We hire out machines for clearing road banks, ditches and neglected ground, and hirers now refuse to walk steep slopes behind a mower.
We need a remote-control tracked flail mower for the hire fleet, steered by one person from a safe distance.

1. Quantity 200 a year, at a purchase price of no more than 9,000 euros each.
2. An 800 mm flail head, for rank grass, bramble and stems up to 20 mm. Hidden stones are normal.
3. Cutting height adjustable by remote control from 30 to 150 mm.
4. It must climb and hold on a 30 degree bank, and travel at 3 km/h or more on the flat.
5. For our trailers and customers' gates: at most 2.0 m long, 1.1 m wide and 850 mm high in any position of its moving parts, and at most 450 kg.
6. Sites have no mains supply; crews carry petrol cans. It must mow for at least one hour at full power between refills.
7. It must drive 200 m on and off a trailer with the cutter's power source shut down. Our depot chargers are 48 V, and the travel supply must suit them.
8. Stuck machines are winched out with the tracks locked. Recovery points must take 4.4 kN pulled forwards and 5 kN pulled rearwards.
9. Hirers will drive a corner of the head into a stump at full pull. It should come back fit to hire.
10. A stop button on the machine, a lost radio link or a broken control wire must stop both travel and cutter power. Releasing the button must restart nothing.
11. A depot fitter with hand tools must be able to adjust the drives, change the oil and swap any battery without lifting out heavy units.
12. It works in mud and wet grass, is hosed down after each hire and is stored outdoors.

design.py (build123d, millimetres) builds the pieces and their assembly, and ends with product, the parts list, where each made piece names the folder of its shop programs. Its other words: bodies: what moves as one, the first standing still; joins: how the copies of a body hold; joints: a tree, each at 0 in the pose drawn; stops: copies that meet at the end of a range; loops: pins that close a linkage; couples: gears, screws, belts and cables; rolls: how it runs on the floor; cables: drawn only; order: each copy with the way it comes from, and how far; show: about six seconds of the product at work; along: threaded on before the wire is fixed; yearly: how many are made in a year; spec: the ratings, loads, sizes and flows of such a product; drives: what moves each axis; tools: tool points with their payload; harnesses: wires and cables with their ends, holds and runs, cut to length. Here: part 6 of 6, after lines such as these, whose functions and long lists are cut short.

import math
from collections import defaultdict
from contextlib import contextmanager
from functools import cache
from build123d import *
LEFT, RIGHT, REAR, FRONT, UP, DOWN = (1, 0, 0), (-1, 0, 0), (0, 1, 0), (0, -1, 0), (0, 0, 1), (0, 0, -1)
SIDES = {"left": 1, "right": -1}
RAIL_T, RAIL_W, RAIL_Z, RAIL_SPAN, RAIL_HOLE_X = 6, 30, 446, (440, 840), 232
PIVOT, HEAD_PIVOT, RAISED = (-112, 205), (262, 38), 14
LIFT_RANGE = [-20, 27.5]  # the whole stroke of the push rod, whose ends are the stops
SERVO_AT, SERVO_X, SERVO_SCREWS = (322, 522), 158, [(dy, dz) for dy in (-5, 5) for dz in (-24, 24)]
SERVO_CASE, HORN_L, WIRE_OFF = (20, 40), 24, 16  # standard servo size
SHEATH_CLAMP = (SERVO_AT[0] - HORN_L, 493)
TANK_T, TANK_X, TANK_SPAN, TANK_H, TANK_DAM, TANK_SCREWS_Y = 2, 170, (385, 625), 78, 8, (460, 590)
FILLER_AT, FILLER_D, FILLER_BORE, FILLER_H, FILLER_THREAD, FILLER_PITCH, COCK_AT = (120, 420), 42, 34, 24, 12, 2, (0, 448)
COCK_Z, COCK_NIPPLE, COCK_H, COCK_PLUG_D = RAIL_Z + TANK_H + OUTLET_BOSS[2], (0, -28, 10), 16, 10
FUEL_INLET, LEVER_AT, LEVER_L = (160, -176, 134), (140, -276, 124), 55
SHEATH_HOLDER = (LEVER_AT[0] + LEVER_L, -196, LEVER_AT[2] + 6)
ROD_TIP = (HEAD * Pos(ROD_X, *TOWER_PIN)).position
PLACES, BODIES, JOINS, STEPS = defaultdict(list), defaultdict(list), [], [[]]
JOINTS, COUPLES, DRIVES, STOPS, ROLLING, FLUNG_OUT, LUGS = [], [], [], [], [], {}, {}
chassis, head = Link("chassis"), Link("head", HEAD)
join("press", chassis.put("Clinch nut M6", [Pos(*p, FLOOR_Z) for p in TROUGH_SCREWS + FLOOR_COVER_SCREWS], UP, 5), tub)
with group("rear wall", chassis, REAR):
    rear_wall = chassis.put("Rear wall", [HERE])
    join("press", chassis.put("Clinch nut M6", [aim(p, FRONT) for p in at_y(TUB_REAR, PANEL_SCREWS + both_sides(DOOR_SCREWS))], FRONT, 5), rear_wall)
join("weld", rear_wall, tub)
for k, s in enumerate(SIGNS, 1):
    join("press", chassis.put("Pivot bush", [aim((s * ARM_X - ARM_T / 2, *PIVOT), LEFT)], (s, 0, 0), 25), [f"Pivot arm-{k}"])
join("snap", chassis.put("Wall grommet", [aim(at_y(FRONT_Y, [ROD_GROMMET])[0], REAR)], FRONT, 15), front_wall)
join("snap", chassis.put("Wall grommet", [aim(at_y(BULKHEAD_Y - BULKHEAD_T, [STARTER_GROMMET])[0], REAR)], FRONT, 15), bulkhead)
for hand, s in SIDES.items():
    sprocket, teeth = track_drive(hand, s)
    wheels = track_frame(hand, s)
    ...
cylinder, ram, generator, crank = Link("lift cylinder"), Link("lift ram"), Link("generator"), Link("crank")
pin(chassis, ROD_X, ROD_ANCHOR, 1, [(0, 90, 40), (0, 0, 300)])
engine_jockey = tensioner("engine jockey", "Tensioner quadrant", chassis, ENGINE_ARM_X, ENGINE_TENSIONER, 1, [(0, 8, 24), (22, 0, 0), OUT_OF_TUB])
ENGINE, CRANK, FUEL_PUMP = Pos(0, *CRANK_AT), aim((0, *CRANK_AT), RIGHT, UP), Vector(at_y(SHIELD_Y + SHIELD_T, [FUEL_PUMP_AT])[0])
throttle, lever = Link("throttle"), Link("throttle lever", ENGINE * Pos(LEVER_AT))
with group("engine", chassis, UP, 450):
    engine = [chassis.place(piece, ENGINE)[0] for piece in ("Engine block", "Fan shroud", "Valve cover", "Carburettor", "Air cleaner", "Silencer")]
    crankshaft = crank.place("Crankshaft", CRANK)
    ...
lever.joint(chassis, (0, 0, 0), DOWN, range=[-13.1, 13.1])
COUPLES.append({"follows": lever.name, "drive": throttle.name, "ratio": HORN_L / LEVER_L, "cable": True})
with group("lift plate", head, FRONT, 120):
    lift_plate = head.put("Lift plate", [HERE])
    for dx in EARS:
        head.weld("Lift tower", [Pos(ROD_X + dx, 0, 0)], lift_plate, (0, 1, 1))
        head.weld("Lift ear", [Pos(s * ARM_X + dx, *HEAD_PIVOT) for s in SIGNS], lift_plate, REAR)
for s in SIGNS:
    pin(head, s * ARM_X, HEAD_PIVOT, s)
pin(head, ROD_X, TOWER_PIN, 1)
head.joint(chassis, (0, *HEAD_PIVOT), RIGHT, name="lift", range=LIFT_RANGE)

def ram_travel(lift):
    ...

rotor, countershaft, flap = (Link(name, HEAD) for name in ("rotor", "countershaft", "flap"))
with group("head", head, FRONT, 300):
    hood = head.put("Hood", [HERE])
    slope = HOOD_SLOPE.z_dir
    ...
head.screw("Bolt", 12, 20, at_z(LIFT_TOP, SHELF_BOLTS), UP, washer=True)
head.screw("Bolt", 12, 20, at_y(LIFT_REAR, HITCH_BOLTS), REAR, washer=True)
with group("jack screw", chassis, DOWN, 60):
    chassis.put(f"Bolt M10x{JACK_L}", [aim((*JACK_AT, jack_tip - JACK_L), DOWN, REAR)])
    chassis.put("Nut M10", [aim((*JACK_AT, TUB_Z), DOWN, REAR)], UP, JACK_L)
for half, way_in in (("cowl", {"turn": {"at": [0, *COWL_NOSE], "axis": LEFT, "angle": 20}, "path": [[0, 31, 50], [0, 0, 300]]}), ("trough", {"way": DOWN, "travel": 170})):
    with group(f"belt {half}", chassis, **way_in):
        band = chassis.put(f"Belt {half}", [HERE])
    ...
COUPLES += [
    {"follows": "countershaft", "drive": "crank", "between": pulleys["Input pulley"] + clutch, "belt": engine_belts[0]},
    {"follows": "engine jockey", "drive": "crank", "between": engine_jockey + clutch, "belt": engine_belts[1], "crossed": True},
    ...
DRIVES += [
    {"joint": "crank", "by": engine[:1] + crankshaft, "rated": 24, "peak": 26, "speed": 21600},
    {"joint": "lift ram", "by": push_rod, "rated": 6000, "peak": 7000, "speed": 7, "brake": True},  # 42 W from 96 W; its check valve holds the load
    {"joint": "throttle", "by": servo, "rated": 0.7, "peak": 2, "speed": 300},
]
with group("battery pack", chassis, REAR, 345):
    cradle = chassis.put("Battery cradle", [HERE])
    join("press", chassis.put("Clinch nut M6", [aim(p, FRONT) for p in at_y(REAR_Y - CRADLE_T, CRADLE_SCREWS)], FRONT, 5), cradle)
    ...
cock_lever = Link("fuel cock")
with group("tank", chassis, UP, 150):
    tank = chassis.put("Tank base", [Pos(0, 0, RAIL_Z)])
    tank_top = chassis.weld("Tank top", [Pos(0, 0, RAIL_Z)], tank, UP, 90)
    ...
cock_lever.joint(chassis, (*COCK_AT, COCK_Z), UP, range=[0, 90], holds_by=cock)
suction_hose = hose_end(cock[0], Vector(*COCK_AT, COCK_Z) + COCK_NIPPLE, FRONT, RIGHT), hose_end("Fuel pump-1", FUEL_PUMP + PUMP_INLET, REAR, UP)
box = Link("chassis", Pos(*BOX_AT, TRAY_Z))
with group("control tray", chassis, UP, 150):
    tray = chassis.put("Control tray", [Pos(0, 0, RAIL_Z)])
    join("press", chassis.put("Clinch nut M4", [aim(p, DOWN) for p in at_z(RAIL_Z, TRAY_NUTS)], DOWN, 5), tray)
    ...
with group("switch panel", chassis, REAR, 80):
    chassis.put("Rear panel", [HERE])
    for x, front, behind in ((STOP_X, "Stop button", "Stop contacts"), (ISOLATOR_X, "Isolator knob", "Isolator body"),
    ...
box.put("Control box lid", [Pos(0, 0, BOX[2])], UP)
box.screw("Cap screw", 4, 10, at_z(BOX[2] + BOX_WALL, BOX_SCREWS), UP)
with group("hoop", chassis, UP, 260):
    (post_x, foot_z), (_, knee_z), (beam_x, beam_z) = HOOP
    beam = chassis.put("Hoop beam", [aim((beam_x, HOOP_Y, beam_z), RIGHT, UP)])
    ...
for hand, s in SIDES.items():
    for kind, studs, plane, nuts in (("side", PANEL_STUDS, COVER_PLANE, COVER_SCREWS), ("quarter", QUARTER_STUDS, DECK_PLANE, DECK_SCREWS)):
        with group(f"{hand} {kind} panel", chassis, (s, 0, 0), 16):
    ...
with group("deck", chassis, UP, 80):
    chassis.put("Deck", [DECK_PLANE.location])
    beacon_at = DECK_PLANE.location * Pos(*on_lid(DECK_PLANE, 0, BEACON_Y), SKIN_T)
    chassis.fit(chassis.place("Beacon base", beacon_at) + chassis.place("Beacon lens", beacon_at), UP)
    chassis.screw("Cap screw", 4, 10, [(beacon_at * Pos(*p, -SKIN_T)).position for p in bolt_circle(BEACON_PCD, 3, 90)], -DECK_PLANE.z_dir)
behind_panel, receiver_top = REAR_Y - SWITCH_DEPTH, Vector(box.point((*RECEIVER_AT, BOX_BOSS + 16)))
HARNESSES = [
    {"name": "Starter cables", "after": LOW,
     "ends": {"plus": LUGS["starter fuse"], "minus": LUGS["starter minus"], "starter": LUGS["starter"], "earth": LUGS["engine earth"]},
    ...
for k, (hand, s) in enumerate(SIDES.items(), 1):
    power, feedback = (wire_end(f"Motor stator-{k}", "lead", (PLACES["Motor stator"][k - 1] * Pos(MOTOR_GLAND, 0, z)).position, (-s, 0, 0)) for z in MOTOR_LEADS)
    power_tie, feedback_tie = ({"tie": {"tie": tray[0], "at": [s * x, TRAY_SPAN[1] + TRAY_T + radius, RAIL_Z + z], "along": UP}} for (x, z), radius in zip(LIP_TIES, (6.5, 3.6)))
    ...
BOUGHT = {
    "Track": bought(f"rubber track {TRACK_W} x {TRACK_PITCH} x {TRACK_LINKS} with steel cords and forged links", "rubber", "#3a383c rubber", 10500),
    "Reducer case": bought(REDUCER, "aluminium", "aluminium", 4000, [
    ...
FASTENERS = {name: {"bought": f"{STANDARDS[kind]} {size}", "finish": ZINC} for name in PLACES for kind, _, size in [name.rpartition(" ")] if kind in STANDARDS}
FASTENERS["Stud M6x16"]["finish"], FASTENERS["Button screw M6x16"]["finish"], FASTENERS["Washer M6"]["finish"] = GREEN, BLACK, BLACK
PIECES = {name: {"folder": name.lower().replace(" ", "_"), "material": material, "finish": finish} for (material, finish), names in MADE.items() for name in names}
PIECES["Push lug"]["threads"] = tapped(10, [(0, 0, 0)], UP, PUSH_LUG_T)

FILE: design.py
product = {
    "name": "Remote-control tracked flail mower",
    "yearly": 200,
    "pieces": {**PIECES, **BOUGHT, **FASTENERS},
    "bodies": dict(BODIES),
    "joins": JOINS,
    "joints": JOINTS,
    "stops": STOPS,
    "loops": [{"between": ["lift ram", "head"], "at": list(ROD_TIP), "axis": LEFT}],  # the rod's foot is hinged at the front end of its float slot, where the head's weight keeps it
    "couples": COUPLES,
    "drives": DRIVES,
    "rolls": {"along": FRONT, "wheels": ROLLING, "driven_by": ROLLING[0][0]},  # the wheels run on the tracks, and it steers by their speeds
    "tools": [{"on": "Hood-1", "at": head.point((0, 0, 0)), "payload_kg": 20}],  # mud and cuttings, on top of the head's own 91 kg
    "cables": [{"d": 3, "finish": "black plastic", "through": [  # push-pull throttle cable
        ["throttle", [SERVO_X + WIRE_OFF, SHEATH_CLAMP[0], horn_at[2]], DOWN], ["chassis", [SERVO_X + WIRE_OFF, *SHEATH_CLAMP], DOWN],
        ["chassis", [190, 255, 425], (0, -1, -0.5)], ["chassis", list((ENGINE * Pos(SHEATH_HOLDER)).position), FRONT], [lever.name, lever.point((LEVER_L, 0, 6)), FRONT]]}],
    "harnesses": HARNESSES,
    "order": STEPS[0],
    "show": [
        {"move": {"throttle": 25, "crank": 360, **FLUNG_OUT}, "light": True, "seconds": 1},
        {"move": {"lift ram": ram_travel(1 - RAISED), "crank": 1440}, "seconds": 1.2, "steady": True},
        {"move": {"left sprocket": 360, "right sprocket": 360, "crank": 3600}, "seconds": 2.2, "steady": True},
        {"move": {"lift ram": ram_travel(LIFT_RANGE[1] - 2), "crank": 4680, "throttle": -20}, "seconds": 1.6},
        {"move": {"lift ram": 0, "flap": 45}, "seconds": 1.2},
    ],
    "spec": {"grams": 330000, "volts": 48,
             "loads": [*({"joint": f"{hand} sprocket", "newton_metres": 215} for hand in SIDES),
                       {"on": winch_eye[0], "newtons": 4400, "way": FRONT}, {"on": "Tow eye-1", "newtons": 5000, "way": REAR}],  # dragged up a bank of 30 degrees on braked tracks
             "flows": [{"of": "petrol", "bar": 0.02, "in": [*FILLER_AT, RAIL_Z + TANK_H + 10], "out": list(Vector(*COCK_AT, COCK_Z) + COCK_NIPPLE + (0, 2, 0)),
                        "open": {cock_lever.name: 0}, "shut": {cock_lever.name: 90}, "bore": 3}]},
}
